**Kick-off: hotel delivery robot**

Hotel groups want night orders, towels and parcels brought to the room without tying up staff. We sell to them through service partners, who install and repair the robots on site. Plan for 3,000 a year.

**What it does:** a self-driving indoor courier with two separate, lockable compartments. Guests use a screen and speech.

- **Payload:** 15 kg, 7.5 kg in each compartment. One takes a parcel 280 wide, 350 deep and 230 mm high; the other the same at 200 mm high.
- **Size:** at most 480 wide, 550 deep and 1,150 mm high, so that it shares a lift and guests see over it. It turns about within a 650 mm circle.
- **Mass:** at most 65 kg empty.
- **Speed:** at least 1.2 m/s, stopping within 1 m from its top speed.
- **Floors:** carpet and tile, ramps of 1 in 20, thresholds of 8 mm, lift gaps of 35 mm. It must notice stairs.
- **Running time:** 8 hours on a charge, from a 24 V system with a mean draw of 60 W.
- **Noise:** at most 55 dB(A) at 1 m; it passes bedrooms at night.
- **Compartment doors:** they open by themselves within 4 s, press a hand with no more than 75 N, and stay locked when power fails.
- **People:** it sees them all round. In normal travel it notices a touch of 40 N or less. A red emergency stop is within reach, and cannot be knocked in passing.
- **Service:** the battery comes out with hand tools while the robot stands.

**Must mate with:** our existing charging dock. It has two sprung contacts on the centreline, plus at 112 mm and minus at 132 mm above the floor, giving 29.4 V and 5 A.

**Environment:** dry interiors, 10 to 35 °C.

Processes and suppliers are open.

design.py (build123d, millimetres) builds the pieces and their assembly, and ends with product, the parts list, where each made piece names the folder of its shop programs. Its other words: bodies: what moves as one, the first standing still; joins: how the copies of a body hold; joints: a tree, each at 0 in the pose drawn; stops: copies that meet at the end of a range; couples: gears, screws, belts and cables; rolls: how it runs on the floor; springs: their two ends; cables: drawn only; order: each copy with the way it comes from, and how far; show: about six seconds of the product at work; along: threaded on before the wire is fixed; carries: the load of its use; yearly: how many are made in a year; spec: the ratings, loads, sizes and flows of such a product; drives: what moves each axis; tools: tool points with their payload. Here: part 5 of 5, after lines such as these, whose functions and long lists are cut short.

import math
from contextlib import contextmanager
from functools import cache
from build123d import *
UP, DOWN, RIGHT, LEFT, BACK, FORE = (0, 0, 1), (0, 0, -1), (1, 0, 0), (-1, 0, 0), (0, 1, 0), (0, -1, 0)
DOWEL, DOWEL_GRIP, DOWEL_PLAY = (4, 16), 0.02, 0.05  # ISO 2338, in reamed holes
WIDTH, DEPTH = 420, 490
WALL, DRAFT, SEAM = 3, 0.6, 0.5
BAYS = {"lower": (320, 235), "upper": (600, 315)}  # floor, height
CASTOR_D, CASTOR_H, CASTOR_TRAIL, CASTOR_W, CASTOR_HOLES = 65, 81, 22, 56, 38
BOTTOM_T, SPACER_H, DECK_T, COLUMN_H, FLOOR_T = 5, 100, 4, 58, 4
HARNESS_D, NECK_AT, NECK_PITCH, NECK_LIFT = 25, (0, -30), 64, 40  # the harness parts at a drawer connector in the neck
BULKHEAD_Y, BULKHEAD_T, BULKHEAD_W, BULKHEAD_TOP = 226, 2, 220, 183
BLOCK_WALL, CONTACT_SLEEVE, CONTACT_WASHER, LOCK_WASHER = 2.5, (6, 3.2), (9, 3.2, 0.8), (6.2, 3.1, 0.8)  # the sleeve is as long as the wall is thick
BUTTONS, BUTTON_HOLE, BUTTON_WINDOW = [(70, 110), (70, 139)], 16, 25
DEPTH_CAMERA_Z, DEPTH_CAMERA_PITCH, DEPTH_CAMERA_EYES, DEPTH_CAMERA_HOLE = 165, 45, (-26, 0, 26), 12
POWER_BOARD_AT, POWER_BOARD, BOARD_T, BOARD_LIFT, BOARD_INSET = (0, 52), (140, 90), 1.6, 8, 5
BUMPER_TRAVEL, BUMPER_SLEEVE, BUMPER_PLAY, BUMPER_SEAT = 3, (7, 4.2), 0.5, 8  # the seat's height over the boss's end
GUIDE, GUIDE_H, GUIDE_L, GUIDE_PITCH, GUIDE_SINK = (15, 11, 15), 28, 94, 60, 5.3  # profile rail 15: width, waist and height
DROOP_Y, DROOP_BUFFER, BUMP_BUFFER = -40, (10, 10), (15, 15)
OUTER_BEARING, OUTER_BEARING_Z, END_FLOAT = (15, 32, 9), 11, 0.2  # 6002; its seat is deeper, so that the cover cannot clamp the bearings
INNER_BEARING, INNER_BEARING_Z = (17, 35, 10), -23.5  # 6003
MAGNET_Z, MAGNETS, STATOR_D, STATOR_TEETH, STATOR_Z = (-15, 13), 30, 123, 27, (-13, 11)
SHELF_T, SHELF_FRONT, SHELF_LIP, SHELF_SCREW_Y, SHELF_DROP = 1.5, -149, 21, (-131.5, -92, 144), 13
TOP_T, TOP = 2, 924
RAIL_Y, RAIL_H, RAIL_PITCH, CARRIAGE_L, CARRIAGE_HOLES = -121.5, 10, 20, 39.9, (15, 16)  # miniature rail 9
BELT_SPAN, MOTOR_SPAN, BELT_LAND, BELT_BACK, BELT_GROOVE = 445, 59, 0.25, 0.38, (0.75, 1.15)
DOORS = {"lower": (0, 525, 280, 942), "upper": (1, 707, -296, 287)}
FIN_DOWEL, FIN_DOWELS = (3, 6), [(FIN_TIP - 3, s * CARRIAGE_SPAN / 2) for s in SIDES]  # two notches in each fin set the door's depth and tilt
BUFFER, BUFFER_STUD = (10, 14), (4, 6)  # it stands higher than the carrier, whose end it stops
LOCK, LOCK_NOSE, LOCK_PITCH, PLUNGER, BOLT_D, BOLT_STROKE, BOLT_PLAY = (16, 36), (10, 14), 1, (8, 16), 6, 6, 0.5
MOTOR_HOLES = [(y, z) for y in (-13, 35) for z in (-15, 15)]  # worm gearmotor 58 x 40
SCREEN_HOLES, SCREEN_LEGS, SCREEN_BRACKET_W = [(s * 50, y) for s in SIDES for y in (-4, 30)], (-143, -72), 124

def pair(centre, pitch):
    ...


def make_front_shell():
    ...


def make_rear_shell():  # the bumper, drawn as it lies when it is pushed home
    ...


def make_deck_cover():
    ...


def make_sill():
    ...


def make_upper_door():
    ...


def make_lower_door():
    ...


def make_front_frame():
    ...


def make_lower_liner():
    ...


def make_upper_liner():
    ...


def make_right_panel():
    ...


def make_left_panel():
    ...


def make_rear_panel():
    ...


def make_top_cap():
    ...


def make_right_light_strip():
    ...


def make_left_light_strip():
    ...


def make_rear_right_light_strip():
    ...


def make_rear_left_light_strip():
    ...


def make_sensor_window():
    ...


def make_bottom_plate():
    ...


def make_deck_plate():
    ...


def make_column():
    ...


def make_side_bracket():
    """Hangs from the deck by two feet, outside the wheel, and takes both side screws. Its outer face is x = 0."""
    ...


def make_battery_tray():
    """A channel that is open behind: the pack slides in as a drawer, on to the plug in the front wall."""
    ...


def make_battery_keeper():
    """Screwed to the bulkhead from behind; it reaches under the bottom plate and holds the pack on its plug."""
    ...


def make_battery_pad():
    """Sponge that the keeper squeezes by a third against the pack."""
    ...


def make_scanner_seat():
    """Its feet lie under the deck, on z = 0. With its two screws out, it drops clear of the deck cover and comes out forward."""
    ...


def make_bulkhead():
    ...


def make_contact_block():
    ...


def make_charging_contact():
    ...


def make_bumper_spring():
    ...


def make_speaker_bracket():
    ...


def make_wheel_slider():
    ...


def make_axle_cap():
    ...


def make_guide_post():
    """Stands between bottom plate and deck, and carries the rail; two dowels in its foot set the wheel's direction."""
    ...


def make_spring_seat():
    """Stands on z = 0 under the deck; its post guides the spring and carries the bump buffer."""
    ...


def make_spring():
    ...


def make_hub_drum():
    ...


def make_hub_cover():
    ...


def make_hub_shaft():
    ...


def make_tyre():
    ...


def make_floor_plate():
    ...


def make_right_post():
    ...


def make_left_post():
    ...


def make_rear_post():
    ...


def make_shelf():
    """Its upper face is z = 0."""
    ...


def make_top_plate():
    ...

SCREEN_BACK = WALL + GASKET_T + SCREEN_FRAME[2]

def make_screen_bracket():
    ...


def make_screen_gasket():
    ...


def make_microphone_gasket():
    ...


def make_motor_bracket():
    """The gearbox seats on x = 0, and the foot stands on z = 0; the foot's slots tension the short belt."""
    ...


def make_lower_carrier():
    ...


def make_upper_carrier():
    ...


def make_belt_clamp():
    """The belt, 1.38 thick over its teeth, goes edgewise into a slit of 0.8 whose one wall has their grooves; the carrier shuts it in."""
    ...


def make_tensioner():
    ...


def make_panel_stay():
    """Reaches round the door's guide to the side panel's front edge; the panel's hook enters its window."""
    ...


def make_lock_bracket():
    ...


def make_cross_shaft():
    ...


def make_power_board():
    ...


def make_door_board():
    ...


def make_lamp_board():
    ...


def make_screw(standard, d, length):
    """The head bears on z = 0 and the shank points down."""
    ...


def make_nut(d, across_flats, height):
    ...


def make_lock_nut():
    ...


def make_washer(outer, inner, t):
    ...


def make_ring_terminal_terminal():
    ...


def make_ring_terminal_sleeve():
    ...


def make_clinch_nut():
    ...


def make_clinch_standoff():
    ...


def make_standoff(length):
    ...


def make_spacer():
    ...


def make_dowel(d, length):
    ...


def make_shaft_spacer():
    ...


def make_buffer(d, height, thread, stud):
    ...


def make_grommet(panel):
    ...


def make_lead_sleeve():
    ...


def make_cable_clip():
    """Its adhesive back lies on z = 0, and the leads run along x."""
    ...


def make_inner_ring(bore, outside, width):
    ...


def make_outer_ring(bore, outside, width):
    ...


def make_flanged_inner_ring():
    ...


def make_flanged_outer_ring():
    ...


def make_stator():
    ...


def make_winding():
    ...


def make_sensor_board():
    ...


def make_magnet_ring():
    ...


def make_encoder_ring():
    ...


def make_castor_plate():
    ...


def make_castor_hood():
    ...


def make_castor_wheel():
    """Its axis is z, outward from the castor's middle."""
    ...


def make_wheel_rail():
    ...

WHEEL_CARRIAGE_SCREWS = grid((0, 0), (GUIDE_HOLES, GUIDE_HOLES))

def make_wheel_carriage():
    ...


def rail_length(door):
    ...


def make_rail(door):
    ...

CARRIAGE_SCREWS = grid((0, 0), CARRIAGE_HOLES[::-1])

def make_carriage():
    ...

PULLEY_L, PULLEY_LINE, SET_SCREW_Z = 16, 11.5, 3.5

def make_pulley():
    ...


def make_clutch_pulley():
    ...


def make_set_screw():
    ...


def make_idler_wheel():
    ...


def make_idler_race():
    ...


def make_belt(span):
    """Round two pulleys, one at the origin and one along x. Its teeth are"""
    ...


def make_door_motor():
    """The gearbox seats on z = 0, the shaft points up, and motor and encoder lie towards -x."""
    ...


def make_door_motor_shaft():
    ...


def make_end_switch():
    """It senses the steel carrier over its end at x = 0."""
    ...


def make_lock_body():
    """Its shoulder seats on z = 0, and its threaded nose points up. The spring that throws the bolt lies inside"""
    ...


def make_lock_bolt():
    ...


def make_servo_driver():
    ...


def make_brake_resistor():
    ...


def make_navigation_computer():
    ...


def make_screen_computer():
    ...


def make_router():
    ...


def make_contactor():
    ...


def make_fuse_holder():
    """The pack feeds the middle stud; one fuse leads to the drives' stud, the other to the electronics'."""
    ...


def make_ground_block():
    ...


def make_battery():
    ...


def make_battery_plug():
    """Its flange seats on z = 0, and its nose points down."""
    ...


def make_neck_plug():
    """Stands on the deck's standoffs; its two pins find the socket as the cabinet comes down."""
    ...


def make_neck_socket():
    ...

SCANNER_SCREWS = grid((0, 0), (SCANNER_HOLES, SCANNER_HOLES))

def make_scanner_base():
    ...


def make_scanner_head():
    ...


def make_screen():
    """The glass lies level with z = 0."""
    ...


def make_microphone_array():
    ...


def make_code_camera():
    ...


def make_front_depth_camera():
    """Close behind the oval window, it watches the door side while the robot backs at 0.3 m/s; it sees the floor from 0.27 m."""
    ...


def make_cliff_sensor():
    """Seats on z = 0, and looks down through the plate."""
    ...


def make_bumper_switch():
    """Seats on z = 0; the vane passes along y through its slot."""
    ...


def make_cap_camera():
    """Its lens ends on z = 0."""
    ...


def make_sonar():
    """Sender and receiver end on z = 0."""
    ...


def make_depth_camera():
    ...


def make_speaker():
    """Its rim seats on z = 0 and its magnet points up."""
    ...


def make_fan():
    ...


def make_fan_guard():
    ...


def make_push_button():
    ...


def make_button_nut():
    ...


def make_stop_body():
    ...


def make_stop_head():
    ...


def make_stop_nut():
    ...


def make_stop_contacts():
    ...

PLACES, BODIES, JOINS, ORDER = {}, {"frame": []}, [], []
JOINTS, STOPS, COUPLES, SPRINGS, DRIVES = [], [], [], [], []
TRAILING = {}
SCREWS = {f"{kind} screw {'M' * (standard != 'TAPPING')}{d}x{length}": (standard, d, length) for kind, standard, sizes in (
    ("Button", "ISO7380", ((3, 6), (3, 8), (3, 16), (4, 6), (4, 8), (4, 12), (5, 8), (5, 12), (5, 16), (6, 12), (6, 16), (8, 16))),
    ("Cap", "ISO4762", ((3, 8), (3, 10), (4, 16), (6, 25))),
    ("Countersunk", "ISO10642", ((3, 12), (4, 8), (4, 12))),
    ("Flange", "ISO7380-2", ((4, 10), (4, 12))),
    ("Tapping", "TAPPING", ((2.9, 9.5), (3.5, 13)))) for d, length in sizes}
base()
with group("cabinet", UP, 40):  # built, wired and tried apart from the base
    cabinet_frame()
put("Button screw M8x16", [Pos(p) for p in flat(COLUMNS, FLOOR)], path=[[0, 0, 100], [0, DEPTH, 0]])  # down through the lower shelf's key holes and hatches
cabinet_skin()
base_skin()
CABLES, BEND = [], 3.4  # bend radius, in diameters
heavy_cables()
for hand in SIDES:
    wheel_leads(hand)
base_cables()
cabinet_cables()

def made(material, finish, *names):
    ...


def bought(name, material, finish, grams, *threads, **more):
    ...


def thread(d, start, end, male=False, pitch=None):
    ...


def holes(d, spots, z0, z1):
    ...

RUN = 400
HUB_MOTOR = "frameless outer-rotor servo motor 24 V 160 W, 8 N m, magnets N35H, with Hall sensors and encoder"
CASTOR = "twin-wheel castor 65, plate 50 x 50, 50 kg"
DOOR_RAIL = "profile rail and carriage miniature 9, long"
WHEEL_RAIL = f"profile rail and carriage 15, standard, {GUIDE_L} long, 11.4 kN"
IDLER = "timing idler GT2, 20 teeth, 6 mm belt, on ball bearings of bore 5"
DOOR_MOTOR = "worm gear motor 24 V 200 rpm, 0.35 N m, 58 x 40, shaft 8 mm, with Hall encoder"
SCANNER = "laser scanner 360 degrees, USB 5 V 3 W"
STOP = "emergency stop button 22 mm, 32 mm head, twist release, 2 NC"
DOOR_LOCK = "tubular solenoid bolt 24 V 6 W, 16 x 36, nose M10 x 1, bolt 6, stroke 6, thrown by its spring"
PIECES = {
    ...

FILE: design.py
    **made("FR4", "green", "Power board", "Door board"),
    **made("FR4", "white", "Lamp board"),
    **{name: {"bought": f"{standard} {name.split()[-1]}"} for name, (standard, _, _) in SCREWS.items()},
    "Countersunk screw M4x8": {"bought": "ISO10642 M4x8", "finish": "blackened steel"},
    **{name: bought(f"flanged button head screw ISO 7380-2 M{d} x {length}", "steel 10.9", "zinc steel", round(0.8 + 0.08 * length, 1), thread(d, (0, 0, 0), (0, 0, -length), True))
       for name, (standard, d, length) in SCREWS.items() if standard == "ISO7380-2"},
    "Set screw": {"bought": "ISO4026 M3x5"},
    "Spring washer M3": bought("spring lock washer M3, DIN 127 B, 3.1 x 6.2 x 0.8", "zinc steel", "zinc steel", 0.1),
    "Contact sleeve": bought("spacer sleeve 3.2 x 6 x 2.5, tinned brass", "brass", "nickel", 0.4),
    "Contact washer": bought("large washer ISO7093 M3, 9 x 0.8, tinned brass", "brass", "nickel", 0.4),
    "Ring terminal": bought("crimp ring terminal M3, red, 0.5-1.5 mm2", "copper, tinned", "tin", 0.42),
    "Terminal sleeve": bought("crimp ring terminal M3, red, 0.5-1.5 mm2", "pvc", "red plastic", 0.08),
    "Bumper sleeve": bought("spacer sleeve 4.2 x 7 x 6", "zinc steel", "zinc steel", 1.2),
    "Nut M3": {"bought": "ISO4032 M3"},
    "Thin nut": {"bought": "ISO4035 M5"},
    "Lock nut": {"bought": "ISO7040 M5"},
    **{f"Washer M{d}": {"bought": f"ISO7089 M{d}"} for d in (3, 5)},
    "Clinch nut": {"bought": "CLINCH M4"},
    "Clinch standoff": {"bought": "STANDOFF M3x10"},
    **{f"Dowel {d}x{length}": {"bought": f"ISO2338 {d}x{length}"} for d, length in (DOWEL, FIN_DOWEL)},
    **{f"Bearing {size} {race} ring": {"bought": f"BEARING {size}"} for size in (6002, 6003) for race in ("inner", "outer")},
    **{f"Bearing F608 {race} ring": bought("flanged ball bearing F608-2RS", "bearing steel", "steel", grams) for race, grams in (("inner", 4), ("outer", 9))},
    **{f"Grommet {t}": bought(f"rubber grommet for a 25 mm hole, 25 x 19, {t} mm panel", "rubber", "black rubber", 3, flexible=True) for t in (SHELF_T, TOP_T, DECK_T, BOTTOM_T)},
    "Lead sleeve": bought("rubber sleeve grommet for an 8 mm hole, bore 6.4", "rubber", "black rubber", 0.2),
    "Cable clip": bought("self-adhesive cable clip 10 x 6.4", "PA6", "white plastic", 0.2),
    **{name: bought(f"hexagon standoff M3 x {length}, male and female", "brass", "brass", grams, thread(3, (0, 0, 0), (0, 0, -5), True), thread(3, (0, 0, length), (0, 0, length - 6)))
       for name, length, grams in (("Board standoff", BOARD_LIFT, 1.7), ("Neck standoff", NECK_LIFT, 8.8))},
    "Spacer": bought("hexagon standoff M6 x 100, 12 across flats", "zinc steel", "zinc steel", 91, thread(6, (0, 0, 0), (0, 0, 15)), thread(6, (0, 0, SPACER_H), (0, 0, SPACER_H - 15))),
    "Wheel rail": bought(WHEEL_RAIL, "bearing steel", "ground steel", round(1.45 * GUIDE_L)),
    "Wheel carriage": bought(WHEEL_RAIL, "bearing steel", "ground steel", 180, *holes(4, WHEEL_CARRIAGE_SCREWS, GUIDE_H, GUIDE_H - 5)),
    "Shaft spacer": bought("spacer sleeve 8 x 11 x 2", "zinc steel", "zinc steel", 0.7),
    "Droop buffer": bought("rubber buffer 10 x 10, stud M4 x 10", "rubber on steel", "black rubber", 2.5, thread(4, (0, 0, 0), (0, 0, -10), True)),
    "Bump buffer": bought("rubber buffer 15 x 15, stud M4 x 10", "rubber on steel", "black rubber", 6, thread(4, (0, 0, 0), (0, 0, -10), True)),
    "Door buffer": bought("stop pin 10 x 14, steel core 7 in a polyurethane sleeve, stud M4 x 6", "steel", "black rubber", 5.5, thread(BUFFER_STUD[0], (0, 0, 0), (0, 0, -BUFFER_STUD[1]), True)),
    "Lock body": bought(DOOR_LOCK, "steel and copper", "nickel", 42, thread(LOCK_NOSE[0], (0, 0, 0), (0, 0, LOCK_NOSE[1]), True, LOCK_PITCH)),
    "Lock bolt": bought(DOOR_LOCK, "steel", "nickel", 11),
    "Stator": bought(HUB_MOTOR, "laminated silicon steel", "steel", 880),
    "Winding": bought(HUB_MOTOR, "copper", "copper", 430),
    "Hall board": bought(HUB_MOTOR, "FR4", "green", 4),
    "Magnet ring": bought(HUB_MOTOR, "steel ring with neodymium magnets", "nickel", 520),
    "Encoder ring": bought(f"magnetic encoder ring 46 x 55, {MAGNETS} poles", "bonded ferrite", "black plastic", 14),  # a pole for each magnet, so that the Hall board reads the rotor's phase
    "Castor plate": bought(CASTOR, "zinc steel", "zinc steel", 130),
    "Castor hood": bought(CASTOR, "PA6", "#d5d6d8 plastic", 70),
    "Castor wheel": bought(CASTOR, "PA6 with a polyurethane tread", "#e4e2dc plastic", 45),
    **{f"{door.title()} rail": bought(DOOR_RAIL, "bearing steel", "ground steel", round(0.38 * rail_length(door))) for door in DOORS},
    "Carriage": bought(DOOR_RAIL, "bearing steel", "ground steel", 26, *holes(3, CARRIAGE_SCREWS, RAIL_H, RAIL_H - 3)),
    **{name: bought(f"timing pulley GT2, 20 teeth, 6 mm belt, bore 8{more}", "aluminium 6061", "aluminium", grams, thread(3, (4, 0, SET_SCREW_Z), (8, 0, SET_SCREW_Z)))
       for name, more, grams in (("Pulley", "", 4.7), ("Clutch pulley", ", with slip clutch 0.5 N m", 24))},
    "Idler wheel": bought(IDLER, "aluminium 6061", "aluminium", 3),
    "Idler race": bought(IDLER, "bearing steel", "steel", 2),
    "Motor belt": bought("timing belt round-tooth 2 mm, 6 wide, endless, 158 long, 79 teeth", "rubber", "black rubber", 1.2, flexible=True),
    "Door belt": bought("timing belt round-tooth 2 mm, 6 wide, endless, 930 long, 465 teeth", "rubber", "black rubber", 7, flexible=True),
    "Door motor": bought(DOOR_MOTOR, "zinc alloy and steel", "zinc alloy", 350, *holes(4, [(-y, z) for y, z in MOTOR_HOLES], 0, -6)),
    "Door motor shaft": bought(DOOR_MOTOR, "steel", "steel", 17),
    "End switch": bought("inductive proximity switch 8 x 23, 24 V, NPN, 2.5 mm", "PBT", "#e0a020 plastic", 6),
    "Battery": bought("lithium battery pack 25.2 V 20 Ah, 40 A, with protection board, thermistor and CAN gauge", "cells in an ABS case", "#27425f plastic", 3100),
    "Battery plug": bought("blind-mate battery plug, 2 x 45 A and 3 signal poles", "PA66 and copper", "black plastic", 18),
    "Neck plug": bought("drawer connector plug, 16 poles, 5 A, floating, with guide pins", "PBT and copper", "black plastic", 20),
    "Neck socket": bought("drawer connector socket, 16 poles, 5 A", "PBT and copper", "black plastic", 28),
    "Servo driver": bought("two-axis servo driver 24 V, 2 x 15 A, 30 A peak, CAN, with logic supply, quick-stop input, brake chopper, dynamic brake and its release terminals", "aluminium", "black paint", 430),
    "Brake resistor": bought("brake resistor 4.7 ohm 50 W in an aluminium case", "aluminium", "aluminium", 35),
    "Navigation computer": bought("fanless navigation computer 12 V 15 W with CAN, USB and amplifier", "aluminium", "dark grey paint", 380),
    "Screen computer": bought("Android computer 12 V 8 W", "aluminium", "dark grey paint", 190),
    "Router": bought("4G and WLAN router 12 V 4 W with two aerials", "aluminium", "black paint", 150),
    "Contactor": bought("DC contactor 24 V 50 A, coil 18 to 32 V 3 W", "PBT and copper", "black plastic", 110),
    "Fuse holder": bought("two-way holder with bolt-down fuses 32 V, 30 A and 10 A", "PBT and copper", "black plastic", 50),
    "Ground block": bought("terminal block with two studs, 100 A", "PBT and brass", "black plastic", 30),
    "Scanner base": bought(SCANNER, "ABS", "#c9ccd0 plastic", 120, *holes(3, SCANNER_SCREWS, 0, 6)),
    "Scanner head": bought(SCANNER, "PC", "black plastic", 45),
    "Screen": bought("touch screen 10.1 inch, 12 V 5 W", "glass on a steel frame", "#14171c plastic", 420, *holes(3, SCREEN_HOLES, -SCREEN_BACK, 5 - SCREEN_BACK)),
    "Microphone array": bought("ring of six microphones, USB 5 V", "FR4", "green", 12),
    "Code camera": bought("code reader module, USB 5 V", "FR4 and glass", "black plastic", 5),
    "Front depth camera": bought("time-of-flight depth camera module, 100 x 75 degrees, 0.15 to 4 m, USB 5 V 2 W", "FR4 and glass", "black plastic", 14),
    "Cliff sensor": bought("optical cliff sensor 12 V 0.2 W, NPN", "ABS", "black plastic", 5),
    "Bumper switch": bought("slotted optical switch, slot 5, 12 V 0.2 W, NPN, on while lit", "PBT", "black plastic", 3),
    "Cap camera": bought("network camera module 12 V 1 W", "FR4 and glass", "black plastic", 8),
    "Sonar": bought("ultrasonic ranger with sender and receiver, 40 kHz, 5 V 0.1 W, RS-485", "FR4 and aluminium", "dark grey paint", 9),
    "Depth camera": bought("depth camera, 87 x 58 degrees, 0.2 to 6 m, USB 5 V 2 W", "aluminium", "black paint", 50, *holes(3, pair((0, 0), DEPTH_CAMERA_PITCH), 0, 6)),
    "Speaker": bought("speaker 44 mm, 4 ohm 5 W", "steel and paper", "black plastic", 45),
    "Fan": bought("fan 40 x 10, 12 V 1 W", "PBT", "black plastic", 14),
    "Fan guard": bought("wire finger guard 40 x 40", "steel", "nickel", 4),
    **{name: bought(f"{kind}, 36 V 20 A", "stainless steel", finish, 14, thread(BUTTON_HOLE, (0, 0, 0), (0, 0, -14), True, 1)) for name, kind, finish in (
        ("Push button", "latching push button 16 mm, 1 NO", "stainless steel"), ("Release button", "momentary push button 16 mm, spring return, 1 NC", "blackened steel"))},
    "Button nut": bought("panel nut M16 x 1, 19 across flats", "brass", "nickel", 3, thread(BUTTON_HOLE, (0, 0, -BULKHEAD_T), (0, 0, -BULKHEAD_T - 3), False, 1)),
    "Stop body": bought(STOP, "PA6", "#c9ccd0 plastic", 14, thread(22, (0, 0, -13), (0, 0, -0.5), True, 1.5)),
    "Stop head": bought(STOP, "PA6", "#e0443c plastic", 11),
    "Stop nut": bought(STOP, "PA6", "grey plastic", 4, thread(22, (0, 0, -WALL - 6), (0, 0, -WALL), False, 1.5)),
    "Stop contacts": bought(STOP, "PA6", "grey plastic", 30),
}

if __name__ == "__main__":
    assembly = Compound(children=[
        *[place * make_bottom_plate() for place in PLACES["Bottom plate"]],  # Bottom plate
        *[place * make_grommet(5) for place in PLACES["Grommet 5"]],  # Grommet 5
        *[place * make_battery_plug() for place in PLACES["Battery plug"]],  # Battery plug
        *[place * make_screw("ISO7380", 5, 8) for place in PLACES["Button screw M5x8"]],  # Button screw M5x8
        *[place * make_buffer(*DROOP_BUFFER, 4, 10) for place in PLACES["Droop buffer"]],  # Droop buffer

        *[place * make_guide_post() for place in PLACES["Guide post"]],  # Guide post
        *[place * make_dowel(*DOWEL) for place in PLACES["Dowel 4x16"]],  # Dowel 4x16
        *[place * make_wheel_rail() for place in PLACES["Wheel rail"]],  # Wheel rail
        *[place * make_wheel_carriage() for place in PLACES["Wheel carriage"]],  # Wheel carriage
        *[place * make_screw("ISO4762", 4, 16) for place in PLACES["Cap screw M4x16"]],  # Cap screw M4x16
        *[place * make_wheel_slider() for place in PLACES["Wheel slider"]],  # Wheel slider
        *[place * make_screw("ISO7380", 4, 12) for place in PLACES["Button screw M4x12"]],  # Button screw M4x12
        *[place * make_hub_shaft() for place in PLACES["Hub shaft"]],  # Hub shaft
        *[place * make_lead_sleeve() for place in PLACES["Lead sleeve"]],  # Lead sleeve
        *[place * make_stator() for place in PLACES["Stator"]],  # Stator
        *[place * make_winding() for place in PLACES["Winding"]],  # Winding
        *[place * make_sensor_board() for place in PLACES["Hall board"]],  # Hall board
        *[place * make_inner_ring(*INNER_BEARING) for place in PLACES["Bearing 6003 inner ring"]],  # Bearing 6003 inner ring
        *[place * make_outer_ring(*INNER_BEARING) for place in PLACES["Bearing 6003 outer ring"]],  # Bearing 6003 outer ring
        *[place * make_inner_ring(*OUTER_BEARING) for place in PLACES["Bearing 6002 inner ring"]],  # Bearing 6002 inner ring
        *[place * make_outer_ring(*OUTER_BEARING) for place in PLACES["Bearing 6002 outer ring"]],  # Bearing 6002 outer ring
        *[place * make_hub_drum() for place in PLACES["Hub drum"]],  # Hub drum
        *[place * make_tyre() for place in PLACES["Tyre"]],  # Tyre
        *[place * make_magnet_ring() for place in PLACES["Magnet ring"]],  # Magnet ring
        *[place * make_hub_cover() for place in PLACES["Hub cover"]],  # Hub cover
        *[place * make_encoder_ring() for place in PLACES["Encoder ring"]],  # Encoder ring
        *[place * make_screw("ISO7380", 3, 8) for place in PLACES["Button screw M3x8"]],  # Button screw M3x8
        *[place * make_axle_cap() for place in PLACES["Axle cap"]],  # Axle cap
        *[place * make_screw("ISO4762", 6, 25) for place in PLACES["Cap screw M6x25"]],  # Cap screw M6x25
        *[place * make_castor_plate() for place in PLACES["Castor plate"]],  # Castor plate
        *[place * make_castor_hood() for place in PLACES["Castor hood"]],  # Castor hood
        *[place * make_castor_wheel() for place in PLACES["Castor wheel"]],  # Castor wheel
        *[place * make_lock_nut() for place in PLACES["Lock nut"]],  # Lock nut
        *[place * make_screw("ISO7380", 5, 16) for place in PLACES["Button screw M5x16"]],  # Button screw M5x16
        *[place * make_servo_driver() for place in PLACES["Servo driver"]],  # Servo driver
        *[place * make_screw("ISO7380", 4, 6) for place in PLACES["Button screw M4x6"]],  # Button screw M4x6
        *[place * make_navigation_computer() for place in PLACES["Navigation computer"]],  # Navigation computer
        *[place * make_contactor() for place in PLACES["Contactor"]],  # Contactor
        *[place * make_fuse_holder() for place in PLACES["Fuse holder"]],  # Fuse holder
        *[place * make_ground_block() for place in PLACES["Ground block"]],  # Ground block
        *[place * make_cliff_sensor() for place in PLACES["Cliff sensor"]],  # Cliff sensor
        *[place * make_bumper_switch() for place in PLACES["Bumper switch"]],  # Bumper switch
        *[place * make_brake_resistor() for place in PLACES["Brake resistor"]],  # Brake resistor
        *[place * make_standoff(BOARD_LIFT) for place in PLACES["Board standoff"]],  # Board standoff
        *[place * make_power_board() for place in PLACES["Power board"]],  # Power board
        *[place * make_screw("ISO7380", 3, 6) for place in PLACES["Button screw M3x6"]],  # Button screw M3x6
        *[place * make_speaker_bracket() for place in PLACES["Speaker bracket"]],  # Speaker bracket
        *[place * make_speaker() for place in PLACES["Speaker"]],  # Speaker
        *[place * make_nut(3, 5.5, 2.4) for place in PLACES["Nut M3"]],  # Nut M3
        *[place * make_bulkhead() for place in PLACES["Bulkhead"]],  # Bulkhead
        *[place * make_clinch_nut() for place in PLACES["Clinch nut"]],  # Clinch nut
        *[place * make_contact_block() for place in PLACES["Contact block"]],  # Contact block
        *[place * make_charging_contact() for place in PLACES["Charging contact"]],  # Charging contact
        *[place * make_screw("ISO10642", 3, 12) for place in PLACES["Countersunk screw M3x12"]],  # Countersunk screw M3x12
        *[place * make_washer(*CONTACT_SLEEVE, BLOCK_WALL) for place in PLACES["Contact sleeve"]],  # Contact sleeve
        *[place * make_washer(*CONTACT_WASHER) for place in PLACES["Contact washer"]],  # Contact washer
        *[place * make_ring_terminal_terminal() for place in PLACES["Ring terminal"]],  # Ring terminal
        *[place * make_ring_terminal_sleeve() for place in PLACES["Terminal sleeve"]],  # Terminal sleeve
        *[place * make_washer(*LOCK_WASHER) for place in PLACES["Spring washer M3"]],  # Spring washer M3
        *[place * make_screw("TAPPING", 2.9, 9.5) for place in PLACES["Tapping screw 2.9x9.5"]],  # Tapping screw 2.9x9.5
        *[place * make_depth_camera() for place in PLACES["Depth camera"]],  # Depth camera
        *[place * make_fan() for place in PLACES["Fan"]],  # Fan
        *[place * make_fan_guard() for place in PLACES["Fan guard"]],  # Fan guard
        *[place * make_screw("ISO7380", 3, 16) for place in PLACES["Button screw M3x16"]],  # Button screw M3x16
        *[place * make_push_button() for place in PLACES["Push button"]],  # Push button
        *[place * make_push_button() for place in PLACES["Release button"]],  # Release button
        *[place * make_button_nut() for place in PLACES["Button nut"]],  # Button nut
        *[place * make_spacer() for place in PLACES["Spacer"]],  # Spacer
        *[place * make_screw("ISO7380", 6, 16) for place in PLACES["Button screw M6x16"]],  # Button screw M6x16
        *[place * make_spring() for place in PLACES["Spring"]],  # Spring
        *[place * make_deck_plate() for place in PLACES["Deck plate"]],  # Deck plate
        *[place * make_grommet(4) for place in PLACES["Grommet 4"]],  # Grommet 4
        *[place * make_column() for place in PLACES["Column"]],  # Column
        *[place * make_screw("ISO7380", 8, 16) for place in PLACES["Button screw M8x16"]],  # Button screw M8x16
        *[place * make_spring_seat() for place in PLACES["Spring seat"]],  # Spring seat
        *[place * make_screw("ISO7380", 6, 12) for place in PLACES["Button screw M6x12"]],  # Button screw M6x12
        *[place * make_buffer(*BUMP_BUFFER, 4, 10) for place in PLACES["Bump buffer"]],  # Bump buffer
        *[place * make_side_bracket() for place in PLACES["Side bracket"]],  # Side bracket
        *[place * make_screw("ISO7380", 4, 8) for place in PLACES["Button screw M4x8"]],  # Button screw M4x8
        *[place * make_standoff(NECK_LIFT) for place in PLACES["Neck standoff"]],  # Neck standoff
        *[place * make_neck_plug() for place in PLACES["Neck plug"]],  # Neck plug
        *[place * make_scanner_seat() for place in PLACES["Scanner seat"]],  # Scanner seat
        *[place * make_scanner_base() for place in PLACES["Scanner base"]],  # Scanner base
        *[place * make_scanner_head() for place in PLACES["Scanner head"]],  # Scanner head
        *[place * make_deck_cover() for place in PLACES["Deck cover"]],  # Deck cover
        *[place * make_floor_plate() for place in PLACES["Floor plate"]],  # Floor plate
        *[place * make_neck_socket() for place in PLACES["Neck socket"]],  # Neck socket
        *[place * make_right_post() for place in PLACES["Right post"]],  # Right post
        *[place * make_left_post() for place in PLACES["Left post"]],  # Left post
        *[place * make_rear_post() for place in PLACES["Rear post"]],  # Rear post
        *[place * make_screw("ISO7380", 5, 12) for place in PLACES["Button screw M5x12"]],  # Button screw M5x12
        *[place * make_sill() for place in PLACES["Sill"]],  # Sill
        *[place * make_sonar() for place in PLACES["Sonar"]],  # Sonar
        *[place * make_screw("TAPPING", 3.5, 13) for place in PLACES["Tapping screw 3.5x13"]],  # Tapping screw 3.5x13
        *[place * make_cross_shaft() for place in PLACES["Cross shaft"]],  # Cross shaft
        *[place * make_pulley() for place in PLACES["Pulley"]],  # Pulley
        *[place * make_set_screw() for place in PLACES["Set screw"]],  # Set screw
        *[place * make_flanged_inner_ring() for place in PLACES["Bearing F608 inner ring"]],  # Bearing F608 inner ring
        *[place * make_flanged_outer_ring() for place in PLACES["Bearing F608 outer ring"]],  # Bearing F608 outer ring
        *[place * make_shaft_spacer() for place in PLACES["Shaft spacer"]],  # Shaft spacer
        *[place * make_motor_bracket() for place in PLACES["Motor bracket"]],  # Motor bracket
        *[place * make_door_motor() for place in PLACES["Door motor"]],  # Door motor
        *[place * make_door_motor_shaft() for place in PLACES["Door motor shaft"]],  # Door motor shaft
        *[place * make_clutch_pulley() for place in PLACES["Clutch pulley"]],  # Clutch pulley
        *[place * make_belt(MOTOR_SPAN) for place in PLACES["Motor belt"]],  # Motor belt
        *[place * make_shelf() for place in PLACES["Shelf"]],  # Shelf
        *[place * make_grommet(1.5) for place in PLACES["Grommet 1.5"]],  # Grommet 1.5
        *[place * make_screw("ISO10642", 4, 12) for place in PLACES["Countersunk screw M4x12"]],  # Countersunk screw M4x12
        *[place * make_top_plate() for place in PLACES["Top plate"]],  # Top plate
        *[place * make_clinch_standoff() for place in PLACES["Clinch standoff"]],  # Clinch standoff
        *[place * make_grommet(2) for place in PLACES["Grommet 2"]],  # Grommet 2
        *[place * make_rail("lower") for place in PLACES["Lower rail"]],  # Lower rail
        *[place * make_carriage() for place in PLACES["Carriage"]],  # Carriage
        *[place * make_screw("ISO4762", 3, 8) for place in PLACES["Cap screw M3x8"]],  # Cap screw M3x8
        *[place * make_buffer(*BUFFER, *BUFFER_STUD) for place in PLACES["Door buffer"]],  # Door buffer
        *[place * make_end_switch() for place in PLACES["End switch"]],  # End switch
        *[place * make_screw("ISO4762", 3, 10) for place in PLACES["Cap screw M3x10"]],  # Cap screw M3x10
        *[place * make_tensioner() for place in PLACES["Tensioner"]],  # Tensioner
        *[place * make_washer(10, 5.3, 1) for place in PLACES["Washer M5"]],  # Washer M5
        *[place * make_idler_wheel() for place in PLACES["Idler wheel"]],  # Idler wheel
        *[place * make_idler_race() for place in PLACES["Idler race"]],  # Idler race
        *[place * make_nut(5, 8, 2.5) for place in PLACES["Thin nut"]],  # Thin nut
        *[place * make_lower_carrier() for place in PLACES["Lower carrier"]],  # Lower carrier
        *[place * make_dowel(*FIN_DOWEL) for place in PLACES["Dowel 3x6"]],  # Dowel 3x6
        *[place * make_belt_clamp() for place in PLACES["Belt clamp"]],  # Belt clamp
        *[place * make_washer(7, 3.2, 0.5) for place in PLACES["Washer M3"]],  # Washer M3
        *[place * make_belt(BELT_SPAN) for place in PLACES["Door belt"]],  # Door belt
        *[place * make_rail("upper") for place in PLACES["Upper rail"]],  # Upper rail
        *[place * make_upper_carrier() for place in PLACES["Upper carrier"]],  # Upper carrier
        *[place * make_lock_bracket() for place in PLACES["Lock bracket"]],  # Lock bracket
        *[place * make_lock_body() for place in PLACES["Lock body"]],  # Lock body
        *[place * make_lock_bolt() for place in PLACES["Lock bolt"]],  # Lock bolt
        *[place * make_panel_stay() for place in PLACES["Panel stay"]],  # Panel stay
        *[place * make_cable_clip() for place in PLACES["Cable clip"]],  # Cable clip
        *[place * make_door_board() for place in PLACES["Door board"]],  # Door board
        *[place * make_screen_computer() for place in PLACES["Screen computer"]],  # Screen computer
        *[place * make_router() for place in PLACES["Router"]],  # Router
        *[place * make_screen() for place in PLACES["Screen"]],  # Screen
        *[place * make_screen_gasket() for place in PLACES["Screen gasket"]],  # Screen gasket
        *[place * make_screen_bracket() for place in PLACES["Screen bracket"]],  # Screen bracket
        *[place * make_front_frame() for place in PLACES["Front frame"]],  # Front frame
        *[place * make_lower_liner() for place in PLACES["Lower liner"]],  # Lower liner
        *[place * make_upper_liner() for place in PLACES["Upper liner"]],  # Upper liner
        *[place * make_screw("ISO7380-2", 4, 10) for place in PLACES["Flange screw M4x10"]],  # Flange screw M4x10
        *[place * make_lower_door() for place in PLACES["Lower door"]],  # Lower door
        *[place * make_upper_door() for place in PLACES["Upper door"]],  # Upper door
        *[place * make_top_cap() for place in PLACES["Top cap"]],  # Top cap
        *[place * make_microphone_gasket() for place in PLACES["Microphone gasket"]],  # Microphone gasket
        *[place * make_microphone_array() for place in PLACES["Microphone array"]],  # Microphone array
        *[place * make_code_camera() for place in PLACES["Code camera"]],  # Code camera
        *[place * make_cap_camera() for place in PLACES["Cap camera"]],  # Cap camera
        *[place * make_right_panel() for place in PLACES["Right panel"]],  # Right panel
        *[place * make_left_panel() for place in PLACES["Left panel"]],  # Left panel
        *[place * make_rear_panel() for place in PLACES["Rear panel"]],  # Rear panel
        *[place * make_front_shell() for place in PLACES["Front shell"]],  # Front shell
        *[place * make_right_light_strip() for place in PLACES["Right light strip"]],  # Right light strip
        *[place * make_left_light_strip() for place in PLACES["Left light strip"]],  # Left light strip
        *[place * make_sensor_window() for place in PLACES["Sensor window"]],  # Sensor window
        *[place * make_lamp_board() for place in PLACES["Lamp board"]],  # Lamp board
        *[place * make_front_depth_camera() for place in PLACES["Front depth camera"]],  # Front depth camera
        *[place * make_stop_body() for place in PLACES["Stop body"]],  # Stop body
        *[place * make_stop_head() for place in PLACES["Stop head"]],  # Stop head
        *[place * make_stop_nut() for place in PLACES["Stop nut"]],  # Stop nut
        *[place * make_stop_contacts() for place in PLACES["Stop contacts"]],  # Stop contacts
        *[place * make_screw("ISO10642", 4, 8) for place in PLACES["Countersunk screw M4x8"]],  # Countersunk screw M4x8
        *[place * make_rear_shell() for place in PLACES["Rear shell"]],  # Rear shell
        *[place * make_rear_right_light_strip() for place in PLACES["Rear right light strip"]],  # Rear right light strip
        *[place * make_rear_left_light_strip() for place in PLACES["Rear left light strip"]],  # Rear left light strip
        *[place * make_bumper_spring() for place in PLACES["Bumper spring"]],  # Bumper spring
        *[place * make_washer(*BUMPER_SLEEVE, BUMPER_TRAVEL + WALL) for place in PLACES["Bumper sleeve"]],  # Bumper sleeve
        *[place * make_screw("ISO7380-2", 4, 12) for place in PLACES["Flange screw M4x12"]],  # Flange screw M4x12
        *[place * make_battery_tray() for place in PLACES["Battery tray"]],  # Battery tray
        *[place * make_battery() for place in PLACES["Battery"]],  # Battery
        *[place * make_battery_keeper() for place in PLACES["Battery keeper"]],  # Battery keeper
        *[place * make_battery_pad() for place in PLACES["Battery pad"]],  # Battery pad
    ])

product = {
    "name": "Hotel delivery robot",
    "yearly": 3000,
    "pieces": PIECES,
    "bodies": BODIES,
    "joins": JOINS,
    "joints": JOINTS,
    "stops": STOPS,
    "couples": COUPLES,
    "springs": SPRINGS,
    "drives": DRIVES,
    # The closed face leads, with bumper, sonars and both depth cameras, which between them see the full height from 0.7 m; it stops from 1.5 m/s in 0.8 m.
    # It backs, docks, and drives where those cameras see no floor at 0.3 m/s, from which it stops in 32 mm: the cliff sensors lead the castors by 68 and 76 mm
    "rolls": {"along": list(BACK), "wheels": [["right wheel", "Tyre-1"], ["left wheel", "Tyre-2"]]},
    "tools": [{"on": f"{bay.title()} liner-1", "at": [0, 0, floor], "payload_kg": 7.5} for bay, (floor, _) in BAYS.items()],
    "carries": [{"on": [f"{bay.title()} liner-1"], "newtons": 75} for bay in BAYS],
    "order": ORDER,
    # Supply rails; the pack stands at 21 to 29.4 V, and all that hangs on it bears 30 V or more
    #   PACK   25.2 V, 40 A at most -> battery plug -> the fuse holder's middle stud; its minus -> ground block (4 mm2)
    #   DRIVE  30 A fuse -> contactor, 28 A peak -> servo driver (4 mm2)
    #   BAT    10 A fuse -> power board (1.3 mm2)
    #   +24V   BAT behind the board's 7 A fuse -> both converters, which the power button starts
    #   ON     +24V through a transistor that conducts while the converters run, 2 A -> the logic of servo driver and door board, and the stop button's first closed contact
    #   SAFE   that contact -> contactor coil, the driver's quick-stop input and the door board's timed switch: the stop cuts the wheels' supply at once, and the doors' after 0.6 s, in which a moving door backs off 30 mm
    #   +12V   converter 1, 3.1 A of 5 -> navigation computer with scanners, speaker and the base's depth cameras, cliff sensors, bumper switches, fan, lamps
    #   +12V_TOP  converter 2, 1.9 A of 5 -> screen computer, and through it screen, router, microphones, code camera, cap camera, upper depth camera and sonars
    #   CHARGE rear contacts, 29.4 V, 5 A -> 7 A fuse, shunt, charge switch and ideal diode on the power board -> BAT (1.3 mm2); the board reads the dock's voltage and the current
    # Loads and inputs
    #   wheel motors, 7 A rated and 14 A peak each: servo driver, three phase leads of 1.3 mm2 and a sensor lead through each shaft
    #   wheel brakes: none; when SAFE or the pack fails, the driver lives on what the wheels give back and holds 1.4 m/s2 into the brake resistor, under the 1.8 at which castors lift.
    #     Only near standstill does it short the windings, which holds the robot on the level and lets it creep on a slope
    #   wheel release: that short runs through the closed contact of the upper rear button (1.3 mm2), which springs back: the wheels are free only while it is held
    #   door motors, 0.53 A limit, with their Hall encoders: door board bridges, one six-core cable each; the board reads each current, and reverses at 15 N over the running load
    #   two door locks, shot by their springs and drawn only while a door moves: low-side switches on the door board
    #   four end switches, which sense a carrier 1.5 mm away, 7 mm before its buffer: door board inputs, a three-core lead each, up the right post
    #   stop button's second contact, four cliff sensors, two bumper switches: power board inputs
    #   contactor coil and the four lamp boards: low-side switches on the power board; fan: +12V on the panel socket
    #   scanners, the base's two depth cameras, speaker: navigation computer; CAN joins it to the power board, the pack's gauge, servo driver, screen computer and door board
    #   the cabinet's three cables part at the neck connector; those of both shells and the cap have service loops, and are plugged at the cover's end
    #   on each board, sockets with unlike pins differ in series or number of poles, so that a lead fits only where its pins are right
    "cables": CABLES,
    "show": [
        {"light": True, "seconds": 0.4},
        {"move": {"roll": RUN / 5, **TRAILING}, "seconds": 0.6},
        {"move": {"roll": RUN, **{f"{name} wheel {k}": round(math.degrees(2 * RUN / CASTOR_D)) for name in TRAILING for k in (1, 2)}}, "seconds": 1.2},
        *[{"move": move, "seconds": seconds} for door in ("upper", "lower") for move, seconds in (
            ({f"{door} lock": BOLT_STROKE}, 0.1), ({f"{door} door": DOORS[door][2]}, 1.1), ({f"{door} door": 0}, 0.9), ({f"{door} lock": 0}, 0.1))],
    ],
    "spec": {"size": [WIDTH, DEPTH, 1000], "grams": 53000, "volts": 24, "watts": 60, "run_hours": 8},  # watts is the mean draw; climbing takes 400
}
